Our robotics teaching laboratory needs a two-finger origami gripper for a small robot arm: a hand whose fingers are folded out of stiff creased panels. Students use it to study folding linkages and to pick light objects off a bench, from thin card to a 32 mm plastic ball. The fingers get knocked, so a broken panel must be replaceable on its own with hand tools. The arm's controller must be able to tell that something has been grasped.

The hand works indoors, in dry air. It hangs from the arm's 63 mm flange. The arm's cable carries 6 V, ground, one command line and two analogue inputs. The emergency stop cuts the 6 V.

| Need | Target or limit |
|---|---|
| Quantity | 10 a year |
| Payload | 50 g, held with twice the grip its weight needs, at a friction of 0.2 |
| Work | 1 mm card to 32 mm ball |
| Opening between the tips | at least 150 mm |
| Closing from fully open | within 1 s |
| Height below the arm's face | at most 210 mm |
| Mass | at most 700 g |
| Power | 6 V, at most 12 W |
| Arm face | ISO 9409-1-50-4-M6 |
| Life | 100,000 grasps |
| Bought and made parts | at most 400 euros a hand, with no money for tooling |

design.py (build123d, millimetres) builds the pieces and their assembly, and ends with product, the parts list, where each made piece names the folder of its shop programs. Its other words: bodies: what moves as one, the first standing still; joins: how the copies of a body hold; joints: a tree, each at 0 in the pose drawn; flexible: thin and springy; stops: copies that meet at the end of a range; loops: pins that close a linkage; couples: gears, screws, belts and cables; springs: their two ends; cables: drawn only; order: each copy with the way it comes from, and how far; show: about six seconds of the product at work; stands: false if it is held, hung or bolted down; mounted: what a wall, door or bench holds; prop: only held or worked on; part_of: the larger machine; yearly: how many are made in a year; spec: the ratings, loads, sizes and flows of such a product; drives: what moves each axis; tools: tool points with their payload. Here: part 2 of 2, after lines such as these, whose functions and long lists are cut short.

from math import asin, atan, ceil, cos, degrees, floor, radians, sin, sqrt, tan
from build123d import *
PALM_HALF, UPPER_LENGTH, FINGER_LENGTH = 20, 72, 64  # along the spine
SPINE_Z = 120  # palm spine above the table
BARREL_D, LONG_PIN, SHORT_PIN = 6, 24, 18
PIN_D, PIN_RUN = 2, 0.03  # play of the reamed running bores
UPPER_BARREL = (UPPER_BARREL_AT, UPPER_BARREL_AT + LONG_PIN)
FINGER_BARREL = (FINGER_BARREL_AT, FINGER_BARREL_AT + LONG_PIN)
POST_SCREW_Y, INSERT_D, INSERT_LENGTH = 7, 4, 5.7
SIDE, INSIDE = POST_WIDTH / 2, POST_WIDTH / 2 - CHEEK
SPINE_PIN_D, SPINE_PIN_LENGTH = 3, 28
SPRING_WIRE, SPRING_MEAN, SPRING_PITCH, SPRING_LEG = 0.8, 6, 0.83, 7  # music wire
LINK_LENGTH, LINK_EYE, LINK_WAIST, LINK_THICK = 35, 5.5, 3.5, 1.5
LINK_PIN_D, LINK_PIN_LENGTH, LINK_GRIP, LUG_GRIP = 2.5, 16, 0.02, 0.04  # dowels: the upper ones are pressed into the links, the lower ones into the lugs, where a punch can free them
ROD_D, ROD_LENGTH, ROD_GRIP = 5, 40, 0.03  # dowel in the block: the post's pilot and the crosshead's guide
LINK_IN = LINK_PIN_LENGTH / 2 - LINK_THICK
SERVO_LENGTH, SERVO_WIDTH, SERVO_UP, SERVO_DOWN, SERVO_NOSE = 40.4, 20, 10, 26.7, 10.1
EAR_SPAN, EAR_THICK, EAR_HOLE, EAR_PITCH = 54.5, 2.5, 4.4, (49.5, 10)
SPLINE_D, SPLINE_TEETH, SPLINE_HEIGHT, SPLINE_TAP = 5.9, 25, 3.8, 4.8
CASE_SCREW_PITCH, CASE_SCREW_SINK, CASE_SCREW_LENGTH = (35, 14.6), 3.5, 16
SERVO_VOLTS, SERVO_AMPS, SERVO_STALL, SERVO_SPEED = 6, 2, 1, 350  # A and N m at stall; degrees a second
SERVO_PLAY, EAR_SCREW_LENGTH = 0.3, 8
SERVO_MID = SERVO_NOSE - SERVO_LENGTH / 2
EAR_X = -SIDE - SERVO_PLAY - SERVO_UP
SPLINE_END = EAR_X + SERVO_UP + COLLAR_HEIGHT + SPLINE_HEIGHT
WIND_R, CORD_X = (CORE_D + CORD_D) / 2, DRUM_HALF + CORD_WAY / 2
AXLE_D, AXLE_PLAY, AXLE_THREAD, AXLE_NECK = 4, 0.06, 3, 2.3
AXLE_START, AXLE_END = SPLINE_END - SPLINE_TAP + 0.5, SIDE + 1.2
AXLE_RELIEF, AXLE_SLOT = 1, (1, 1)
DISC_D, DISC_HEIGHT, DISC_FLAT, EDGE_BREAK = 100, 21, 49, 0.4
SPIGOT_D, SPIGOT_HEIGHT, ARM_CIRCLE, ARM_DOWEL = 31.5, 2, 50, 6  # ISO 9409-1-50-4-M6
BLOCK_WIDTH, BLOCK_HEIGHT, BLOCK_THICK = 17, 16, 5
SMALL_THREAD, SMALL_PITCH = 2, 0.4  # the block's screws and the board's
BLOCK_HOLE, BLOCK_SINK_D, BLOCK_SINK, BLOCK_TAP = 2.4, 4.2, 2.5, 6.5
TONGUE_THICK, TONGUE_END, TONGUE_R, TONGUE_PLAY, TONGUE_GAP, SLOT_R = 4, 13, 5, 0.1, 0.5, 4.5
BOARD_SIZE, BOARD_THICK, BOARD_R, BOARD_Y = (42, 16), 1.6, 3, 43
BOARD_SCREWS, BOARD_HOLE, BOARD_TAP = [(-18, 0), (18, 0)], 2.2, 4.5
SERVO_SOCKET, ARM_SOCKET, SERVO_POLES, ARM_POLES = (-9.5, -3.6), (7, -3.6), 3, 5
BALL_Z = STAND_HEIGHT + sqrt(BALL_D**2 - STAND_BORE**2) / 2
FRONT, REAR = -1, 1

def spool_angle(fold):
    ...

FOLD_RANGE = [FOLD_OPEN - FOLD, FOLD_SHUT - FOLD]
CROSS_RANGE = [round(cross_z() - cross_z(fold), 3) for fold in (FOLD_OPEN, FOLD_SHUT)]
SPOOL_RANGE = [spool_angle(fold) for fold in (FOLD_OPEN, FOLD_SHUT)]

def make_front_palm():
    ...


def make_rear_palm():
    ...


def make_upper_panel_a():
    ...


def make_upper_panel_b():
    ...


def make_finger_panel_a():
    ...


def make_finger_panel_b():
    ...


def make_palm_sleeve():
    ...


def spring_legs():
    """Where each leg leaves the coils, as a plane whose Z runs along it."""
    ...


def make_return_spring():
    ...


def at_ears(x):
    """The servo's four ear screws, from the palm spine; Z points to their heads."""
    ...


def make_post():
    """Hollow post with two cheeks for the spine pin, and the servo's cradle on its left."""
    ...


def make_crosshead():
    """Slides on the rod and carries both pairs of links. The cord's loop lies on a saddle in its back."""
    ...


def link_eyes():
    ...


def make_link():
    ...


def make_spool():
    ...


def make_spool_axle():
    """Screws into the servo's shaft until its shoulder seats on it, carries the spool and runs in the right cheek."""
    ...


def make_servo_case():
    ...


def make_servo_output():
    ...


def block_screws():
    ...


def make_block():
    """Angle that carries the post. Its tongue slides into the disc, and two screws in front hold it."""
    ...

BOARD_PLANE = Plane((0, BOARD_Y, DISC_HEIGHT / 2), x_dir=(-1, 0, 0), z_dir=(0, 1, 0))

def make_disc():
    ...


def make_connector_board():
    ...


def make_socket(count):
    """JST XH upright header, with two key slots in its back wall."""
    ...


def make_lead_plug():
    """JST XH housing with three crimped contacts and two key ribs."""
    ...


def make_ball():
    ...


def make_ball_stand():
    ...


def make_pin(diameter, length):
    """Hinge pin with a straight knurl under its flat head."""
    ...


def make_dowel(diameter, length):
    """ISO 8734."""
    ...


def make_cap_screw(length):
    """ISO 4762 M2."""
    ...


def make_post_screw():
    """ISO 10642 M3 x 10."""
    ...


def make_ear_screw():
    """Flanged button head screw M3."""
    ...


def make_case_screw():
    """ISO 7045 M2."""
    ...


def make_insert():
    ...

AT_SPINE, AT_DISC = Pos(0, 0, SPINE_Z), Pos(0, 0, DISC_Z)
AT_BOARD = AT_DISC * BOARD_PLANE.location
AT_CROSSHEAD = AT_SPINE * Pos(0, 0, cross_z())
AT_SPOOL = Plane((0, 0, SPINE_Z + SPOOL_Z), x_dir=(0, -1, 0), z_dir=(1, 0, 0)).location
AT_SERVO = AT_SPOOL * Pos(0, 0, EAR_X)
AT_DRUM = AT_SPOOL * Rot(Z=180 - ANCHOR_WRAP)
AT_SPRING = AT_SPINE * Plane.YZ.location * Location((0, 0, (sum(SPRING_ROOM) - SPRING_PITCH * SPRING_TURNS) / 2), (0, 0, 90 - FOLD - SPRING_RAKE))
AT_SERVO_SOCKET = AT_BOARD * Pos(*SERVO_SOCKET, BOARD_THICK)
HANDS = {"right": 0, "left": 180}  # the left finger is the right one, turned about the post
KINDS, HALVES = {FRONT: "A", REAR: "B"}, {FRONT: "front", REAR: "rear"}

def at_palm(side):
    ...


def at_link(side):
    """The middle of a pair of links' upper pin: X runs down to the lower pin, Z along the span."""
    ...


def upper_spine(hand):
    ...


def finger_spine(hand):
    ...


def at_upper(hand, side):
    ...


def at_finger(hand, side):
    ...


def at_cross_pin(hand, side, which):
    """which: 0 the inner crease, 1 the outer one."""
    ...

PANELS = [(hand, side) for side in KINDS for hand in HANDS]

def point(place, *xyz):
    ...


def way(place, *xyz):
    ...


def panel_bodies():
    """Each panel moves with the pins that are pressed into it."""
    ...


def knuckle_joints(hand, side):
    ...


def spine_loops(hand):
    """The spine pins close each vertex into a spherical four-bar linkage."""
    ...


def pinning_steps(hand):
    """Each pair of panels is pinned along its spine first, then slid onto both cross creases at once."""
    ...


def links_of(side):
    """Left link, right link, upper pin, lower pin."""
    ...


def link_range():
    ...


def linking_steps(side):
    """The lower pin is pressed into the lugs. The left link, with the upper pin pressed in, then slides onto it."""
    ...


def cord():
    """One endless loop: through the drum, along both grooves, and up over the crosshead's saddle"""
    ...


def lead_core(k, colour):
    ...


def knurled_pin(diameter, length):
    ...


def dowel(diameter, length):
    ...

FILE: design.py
SERVO = f"hobby servo standard 55 g, metal gears, 25-tooth spline, 180 deg, {SERVO_VOLTS} V, {SERVO_AMPS} A, {SERVO_STALL} N m"
NYLON = {"material": "PA12", "finish": "white plastic"}
REAR_LEG_TIP, FRONT_LEG_TIP = (point(AT_SPRING * leg.location, 0, 0, SPRING_LEG) for leg in spring_legs())
FINGERTIP, PAYLOAD, STALL_PINCH = point(at_finger("right", FRONT), FINGER_LENGTH - 3, -1.5, 0), 0.05, 14  # kg, and N on the ball; the rated torque pinches it with 4 N
BALL_FOLD = 48.8  # the fingers meet the ball
UP, DOWN, LEFT, RIGHT, AHEAD, BEHIND = [0, 0, 1], [0, 0, -1], [-1, 0, 0], [1, 0, 0], [0, -1, 0], [0, 1, 0]

if __name__ == "__main__":
    upper_a, upper_b, finger_a, finger_b = make_upper_panel_a(), make_upper_panel_b(), make_finger_panel_a(), make_finger_panel_b()
    long_pin, short_pin = make_pin(PIN_D, LONG_PIN), make_pin(PIN_D, SHORT_PIN)
    link, link_pin = make_link(), make_dowel(LINK_PIN_D, LINK_PIN_LENGTH)
    block_screw, board_screw = make_cap_screw(8), make_cap_screw(5)
    post_screw, ear_screw, insert, case_screw = make_post_screw(), make_ear_screw(), make_insert(), make_case_screw()
    assembly = Compound(children=[
        AT_DISC * make_disc(),  # Disc-1
        AT_DISC * make_block(),  # Block-1
        *[AT_DISC * Plane.XZ.offset(DISC_FLAT + BLOCK_THICK - BLOCK_SINK).location * Pos(x, z) * block_screw for x, z in block_screws()],  # Block screw
        AT_SPINE * make_post(),  # Post-1
        *[AT_DISC * Pos(0, y, 0) * insert for y in (-POST_SCREW_Y, POST_SCREW_Y)],  # Insert
        *[AT_SPINE * place * insert for place in at_ears(EAR_X + EAR_THICK)],  # Insert
        *[AT_DISC * Pos(0, y, TONGUE_THICK) * post_screw for y in (-POST_SCREW_Y, POST_SCREW_Y)],  # Post screw
        AT_DISC * Pos(0, 0, TONGUE_THICK - ROD_LENGTH) * make_dowel(ROD_D, ROD_LENGTH),  # Guide rod-1
        AT_CROSSHEAD * make_crosshead(),  # Crosshead-1
        *[at_link(side) * Pos(0, 0, x) * link for side in HALVES for x in (-LINK_IN - LINK_THICK, LINK_IN)],  # Link
        *[at_link(side) * Pos(*eye, -LINK_PIN_LENGTH / 2) * link_pin for side in HALVES for eye in link_eyes()],  # Link pin
        AT_SPINE * Rot(Y=90) * make_palm_sleeve(),  # Palm sleeve-1
        AT_SPINE * Location((-SIDE, 0, 0), (0, 90, 0)) * make_pin(SPINE_PIN_D, SPINE_PIN_LENGTH),  # Palm pin-1
        AT_SERVO * make_servo_case(),  # Servo case-1
        AT_DRUM * Pos(0, 0, EAR_X) * make_servo_output(),  # Servo output-1
        *[AT_SERVO * Pos(SERVO_MID, 0, CASE_SCREW_SINK - SERVO_DOWN) * corner * Rot(X=180) * case_screw for corner in GridLocations(*CASE_SCREW_PITCH, 2, 2)],  # Case screw
        *[AT_SPINE * place * ear_screw for place in at_ears(EAR_X)],  # Ear screw
        AT_DRUM * make_spool(),  # Spool-1
        AT_SPOOL * make_spool_axle(),  # Spool axle-1
        at_palm(FRONT) * make_front_palm(),  # Front palm-1
        at_palm(REAR) * make_rear_palm(),  # Rear palm-1
        AT_SPRING * make_return_spring(),  # Return spring-1
        *[at_upper(hand, FRONT) * upper_a for hand in HANDS],  # Upper panel A
        *[at_upper(hand, REAR) * upper_b for hand in HANDS],  # Upper panel B
        *[at_finger(hand, FRONT) * finger_a for hand in HANDS],  # Finger panel A
        *[at_finger(hand, REAR) * finger_b for hand in HANDS],  # Finger panel B
        *[at_cross_pin(hand, side, 0) * long_pin for hand, side in PANELS],  # Long pin
        *[upper_spine(hand) * Plane.YZ.offset(UPPER_BARREL[0]).location * long_pin for hand in HANDS],  # Long pin
        *[finger_spine(hand) * Plane.YZ.offset(FINGER_BARREL[1]).reverse().location * long_pin for hand in HANDS],  # Long pin
        *[at_cross_pin(hand, side, 1) * short_pin for hand, side in PANELS],  # Short pin
        AT_BOARD * make_connector_board(),  # Connector board-1
        *[AT_BOARD * Pos(x, y, BOARD_THICK) * board_screw for x, y in BOARD_SCREWS],  # Board screw
        AT_SERVO_SOCKET * make_socket(SERVO_POLES),  # Servo socket-1
        AT_BOARD * Pos(*ARM_SOCKET, BOARD_THICK) * make_socket(ARM_POLES),  # Arm socket-1
        AT_SERVO_SOCKET * make_lead_plug(),  # Lead plug-1
        Pos(0, 0, 0) * make_ball_stand(),  # Ball stand-1
        Pos(0, 0, BALL_Z) * make_ball(),  # Ball-1
    ])

product = {
    "name": "Two-finger origami string gripper",
    "yearly": 10,
    "pieces": {
        "Disc": {"folder": "disc", "material": "aluminium 6061-T6", "finish": "polished aluminium",
                 "threads": [{"male": False, "d": SMALL_THREAD, "pitch": SMALL_PITCH, "from": point(BOARD_PLANE.location, x, y, 0), "to": point(BOARD_PLANE.location, x, y, -BOARD_TAP)} for x, y in BOARD_SCREWS]
                 + [{"male": False, "d": SMALL_THREAD, "pitch": SMALL_PITCH, "from": [x, -DISC_FLAT, z], "to": [x, BLOCK_TAP - DISC_FLAT, z]} for x, z in block_screws()]},
        "Block": {"folder": "block", "material": "aluminium 6061-T6", "finish": "#dccfbe anodised aluminium"},
        "Post": {"folder": "post", **NYLON},
        "Front palm": {"folder": "front_palm", **NYLON},
        "Rear palm": {"folder": "rear_palm", **NYLON},
        "Upper panel A": {"folder": "upper_panel_a", **NYLON},
        "Upper panel B": {"folder": "upper_panel_b", **NYLON},
        "Finger panel A": {"folder": "finger_panel_a", **NYLON},
        "Finger panel B": {"folder": "finger_panel_b", **NYLON},
        "Crosshead": {"folder": "crosshead", **NYLON},
        "Link": {"folder": "link", "material": "stainless steel 304", "finish": "stainless steel"},
        "Palm sleeve": {"folder": "palm_sleeve", "material": "brass C360", "finish": "brass"},
        "Spool": {"folder": "spool", "material": "acetal (POM)", "finish": "#f3f0da plastic"},
        "Spool axle": {"folder": "spool_axle", "material": "stainless steel 303", "finish": "stainless steel",
                       "threads": [{"male": True, "d": AXLE_THREAD, "pitch": 0.5, "from": [0, 0, AXLE_START], "to": [0, 0, SPLINE_END - AXLE_RELIEF]}]},
        "Return spring": {"folder": "return_spring", "material": "spring steel", "finish": "steel", "flexible": True},
        "Connector board": {"folder": "connector_board", "material": "FR4", "finish": "green"},
        "Servo case": {"bought": SERVO, "material": "pa6, glass-filled", "finish": "black plastic", "grams": 52,
                       "threads": [{"male": False, "d": SMALL_THREAD, "pitch": SMALL_PITCH, "from": point(corner, SERVO_MID, 0, CASE_SCREW_SINK - SERVO_DOWN),
                                    "to": point(corner, SERVO_MID, 0, CASE_SCREW_SINK - SERVO_DOWN + CASE_SCREW_LENGTH + 2)} for corner in GridLocations(*CASE_SCREW_PITCH, 2, 2)]},
        "Servo output": {"bought": SERVO, "material": "brass", "finish": "brass", "grams": 1.2,
                         "threads": [{"male": False, "d": AXLE_THREAD, "pitch": 0.5, "from": [0, 0, SPLINE_END - EAR_X], "to": [0, 0, SPLINE_END - EAR_X - SPLINE_TAP]}]},
        "Case screw": {"bought": f"ISO7045 M2x{CASE_SCREW_LENGTH}", "finish": "zinc steel"},  # they come with the servo
        "Servo socket": {"bought": "JST B3B-XH-A header, 3 poles, 3 A", "material": "pa6", "finish": "white plastic", "grams": 0.3},
        "Arm socket": {"bought": "JST B5B-XH-A header, 5 poles, 3 A", "material": "pa6", "finish": "white plastic", "grams": 0.5},
        "Lead plug": {"bought": "JST XHP-3 plug with crimp contacts, 3 A", "material": "pa6", "finish": "white plastic", "grams": 0.3},
        "Long pin": knurled_pin(PIN_D, LONG_PIN),
        "Short pin": knurled_pin(PIN_D, SHORT_PIN),
        "Palm pin": knurled_pin(SPINE_PIN_D, SPINE_PIN_LENGTH),
        "Link pin": dowel(LINK_PIN_D, LINK_PIN_LENGTH),
        "Guide rod": dowel(ROD_D, ROD_LENGTH),
        "Block screw": {"bought": "ISO4762 M2x8", "finish": "blackened steel"},
        "Board screw": {"bought": "ISO4762 M2x5"},
        "Post screw": {"bought": "ISO10642 M3x10"},
        "Ear screw": {"bought": f"flanged button head screw M3 x {EAR_SCREW_LENGTH}", "material": "steel", "finish": "blackened steel",
                      "threads": [{"male": True, "d": 3, "pitch": 0.5, "from": [0, 0, 0], "to": [0, 0, -EAR_SCREW_LENGTH]}]},
        "Insert": {"bought": f"INSERT M3x{INSERT_LENGTH}"},
        "Ball": {"bought": "plastic ball 32 mm", "material": "PP", "finish": "#f1f0da plastic", "grams": 15, "prop": True},
        "Ball stand": {"bought": "plastic ring 35 x 19 x 17", "material": "PP", "finish": "black plastic", "grams": 10, "prop": True},
    },
    "bodies": {"frame": ["Disc-1"], "spool": ["Servo output-1", "Spool-1", "Spool axle-1"], "crosshead": ["Crosshead-1"], **{f"{half} links": links_of(side)[:3] for side, half in HALVES.items()},
               "front palm": ["Front palm-1", links_of(FRONT)[3]], "rear palm": ["Rear palm-1", "Palm pin-1", "Palm sleeve-1", links_of(REAR)[3]], **panel_bodies()},
    "joins": [["Palm pin-1", "Rear palm-1", "press"], ["Guide rod-1", "Block-1", "press"],
              *[[links_of(side)[2], plate, "press"] for side in HALVES for plate in links_of(side)[:2]],
              *[[links_of(side)[3], f"{half.capitalize()} palm-1", "press"] for side, half in HALVES.items()],
              *[[f"Insert-{k}", "Post-1", "press"] for k in range(1, 7)],  # knurled, and melted in with a hot tip
              ["Servo socket-1", "Connector board-1", "solder"], ["Arm socket-1", "Connector board-1", "solder"],
              ["Lead plug-1", "Servo socket-1", "press"],  # its contacts and friction lock hold it, and it pulls out by hand
              *[[pin, panel, "press"] for panel, *pins in panel_bodies().values() for pin in pins]],
    "joints": [
        {"name": "spool", "type": "hinge", "on": "frame", "moves": "spool", "at": point(AT_SPOOL, 0, 0, 0), "axis": LEFT, "range": SPOOL_RANGE},
        {"name": "crosshead", "type": "slide", "on": "frame", "moves": "crosshead", "at": point(AT_CROSSHEAD, 0, 0, 0), "axis": DOWN, "range": CROSS_RANGE},
        *[{"name": f"{half} links", "type": "hinge", "on": "crosshead", "moves": f"{half} links", "at": point(at_link(side), 0, 0, 0), "axis": [side, 0, 0], "range": link_range()} for side, half in HALVES.items()],
        {"name": "front fold", "type": "hinge", "on": "frame", "moves": "front palm", "at": [0, 0, SPINE_Z], "axis": RIGHT, "range": FOLD_RANGE},
        {"name": "rear fold", "type": "hinge", "on": "frame", "moves": "rear palm", "at": [0, 0, SPINE_Z], "axis": LEFT, "range": FOLD_RANGE},
        *[joint for panel in PANELS for joint in knuckle_joints(*panel)]],
    "loops": [*[{"between": [f"{half} links", f"{half} palm"], "at": point(at_link(side), LINK_LENGTH, 0, 0), "axis": RIGHT} for side, half in HALVES.items()],
              *spine_loops("right"), *spine_loops("left")],
    "couples": [{"follows": "crosshead", "drive": "spool", "ratio": radians(WIND_R), "cable": True}],
    "stops": [{"joint": f"{half} fold", "at": FOLD_RANGE[0], "between": [f"{half.capitalize()} palm-1", "Post-1"]} for half in ("front", "rear")],
    "springs": [{"copy": "Return spring-1", "from": ["rear palm", REAR_LEG_TIP], "to": ["front palm", FRONT_LEG_TIP]}],
    "drives": [{"joint": "spool", "by": ["Servo case-1", "Servo output-1"], "rated": round(SERVO_STALL / 3, 2), "peak": SERVO_STALL, "speed": SERVO_SPEED, "brake": False}],
    "tools": [{"on": "Finger panel A-1", "at": FINGERTIP, "payload_kg": PAYLOAD}],
    # Rail: 6 V, 3 A from the controller off the hand, cut by the arm's emergency stop. It enters at the arm socket (pulse, 6 V, ground, sense low, sense high).
    # Servo: 2 A at stall, with its own driver and potentiometer. Fed through a 2 A resettable fuse and the servo socket by its 300 mm lead of three 0.25 mm2 cores.
    # Grasp sensing: a 0.05 ohm shunt in the servo's return has its own pair of sense poles, filtered over 44 ms, and gives 50 mV an ampere between them.
    # The controller winds until it reads the rated 0.7 A and holds that angle, the panels' spring keeping the pinch; it cuts a stall after 3 s.
    # There is no brake, fan or other sensor. The last entry is the cord: hollow UHMWPE braid of 0.7 mm and 600 N, which carries 111 N at stall.
    # It is threaded through the spool and closed on a jig by a locked splice, each tail buried half way round, so that the loop is evenly 1 mm thick.
    # The return spring keeps it taut, its strands even out over the saddle, and the servo's spare 35 deg trim its length.
    "cables": [lead_core(1, "#6e2a20 plastic"), lead_core(0, "#c8281e plastic"), lead_core(-1, "#ee7a48 plastic"), cord()],
    "order": [
        {"put": ["Disc-1"]},
        {"group": "board", "steps": [{"put": ["Connector board-1"]}, {"put": ["Servo socket-1", "Arm socket-1"], "from": BEHIND, "travel": 10}]},
        {"put": ["@board"], "from": BEHIND, "travel": 20},
        {"put": ["Board screw-1", "Board screw-2"], "from": BEHIND, "travel": 20},
        {"group": "hand", "steps": [
            {"put": ["Post-1"]},
            {"put": ["Insert-1", "Insert-2"], "from": UP, "travel": 10},
            {"put": [f"Insert-{k}" for k in range(3, 7)], "from": LEFT, "travel": 10},
            {"group": "mount", "steps": [{"put": ["Block-1"]}, {"put": ["Guide rod-1"], "from": DOWN, "travel": 10}]},
            {"put": ["@mount"], "from": UP, "travel": 45},
            {"put": ["Post screw-1", "Post screw-2"], "from": UP, "travel": 15},
            {"group": "palm", "steps": [  # put together on its back; the spring is held down in its room until the sleeve is through
                {"put": ["Front palm-1"]},
                {"put": ["Return spring-1"], "from": DOWN, "travel": 20},
                {"put": ["Rear palm-1"], "from": way(at_palm(REAR), 0, 1, 0), "travel": 20},
                {"put": ["Palm sleeve-1"], "from": LEFT, "travel": 45},
                *linking_steps(FRONT),
                {"put": ["Crosshead-1"], "from": RIGHT, "travel": 20},
                *linking_steps(REAR),
                {"put": [links_of(side)[1] for side in HALVES], "from": RIGHT, "travel": 10}]},  # pressed flush between flat jaws, as a chain is closed: the pins take the thrust, not the lugs
            {"put": ["@palm"], "from": DOWN, "travel": 60},  # from here on the post stands on its head
            {"put": ["Palm pin-1"], "from": RIGHT, "travel": 70},
            *pinning_steps("right"),
            *pinning_steps("left"),
            {"group": "drive", "steps": [{"put": ["Servo case-1", "Servo output-1"]},
                                         {"put": [f"Case screw-{k}" for k in range(1, 5)], "from": LEFT, "travel": 20},  # the servo comes with them fitted
                                         {"put": ["Spool-1"], "from": RIGHT, "travel": 10}]},  # with the cord's loop in it
            {"put": ["@drive"], "from": LEFT, "travel": 40},
            {"put": ["Spool axle-1"], "from": RIGHT, "travel": 30},  # with threadlocker; it lines the servo up with the cheek's bore
            {"put": [f"Ear screw-{k}" for k in range(1, 5)], "from": LEFT, "travel": 40}]},  # then the hand is folded, and the slack loop hung on its hook through the hatch
        {"put": ["@hand"], "from": AHEAD, "travel": 70},
        {"put": ["Block screw-1", "Block screw-2"], "from": AHEAD, "travel": 15},
        {"put": ["Lead plug-1"], "from": BEHIND, "travel": 15},
        {"put": ["Ball stand-1"], "from": AHEAD, "travel": 50},
        {"put": ["Ball-1"], "from": UP, "travel": 10}],
    "show": [{"move": {"spool": SPOOL_RANGE[0]}, "seconds": 1},
             {"move": {"spool": spool_angle(BALL_FOLD)}, "seconds": 1.5},
             {"move": {"spool": spool_angle(BALL_FOLD)}, "seconds": 1},
             {"move": {"spool": SPOOL_RANGE[0]}, "seconds": 1.5},
             {"move": {"spool": 0}, "seconds": 1}],
    "stands": False,
    "mounted": ["Disc-1"],
    "part_of": "robot arm",
    "spec": {"grams": 530, "volts": SERVO_VOLTS, "watts": SERVO_VOLTS * SERVO_AMPS, "mates": [["Disc-1", f"PCD {ARM_CIRCLE}"]],
             "loads": [{"on": "Finger panel A-1", "newtons": STALL_PINCH, "way": RIGHT, "at": FINGERTIP}, {"joint": "spool", "newton_metres": SERVO_STALL}]},
}
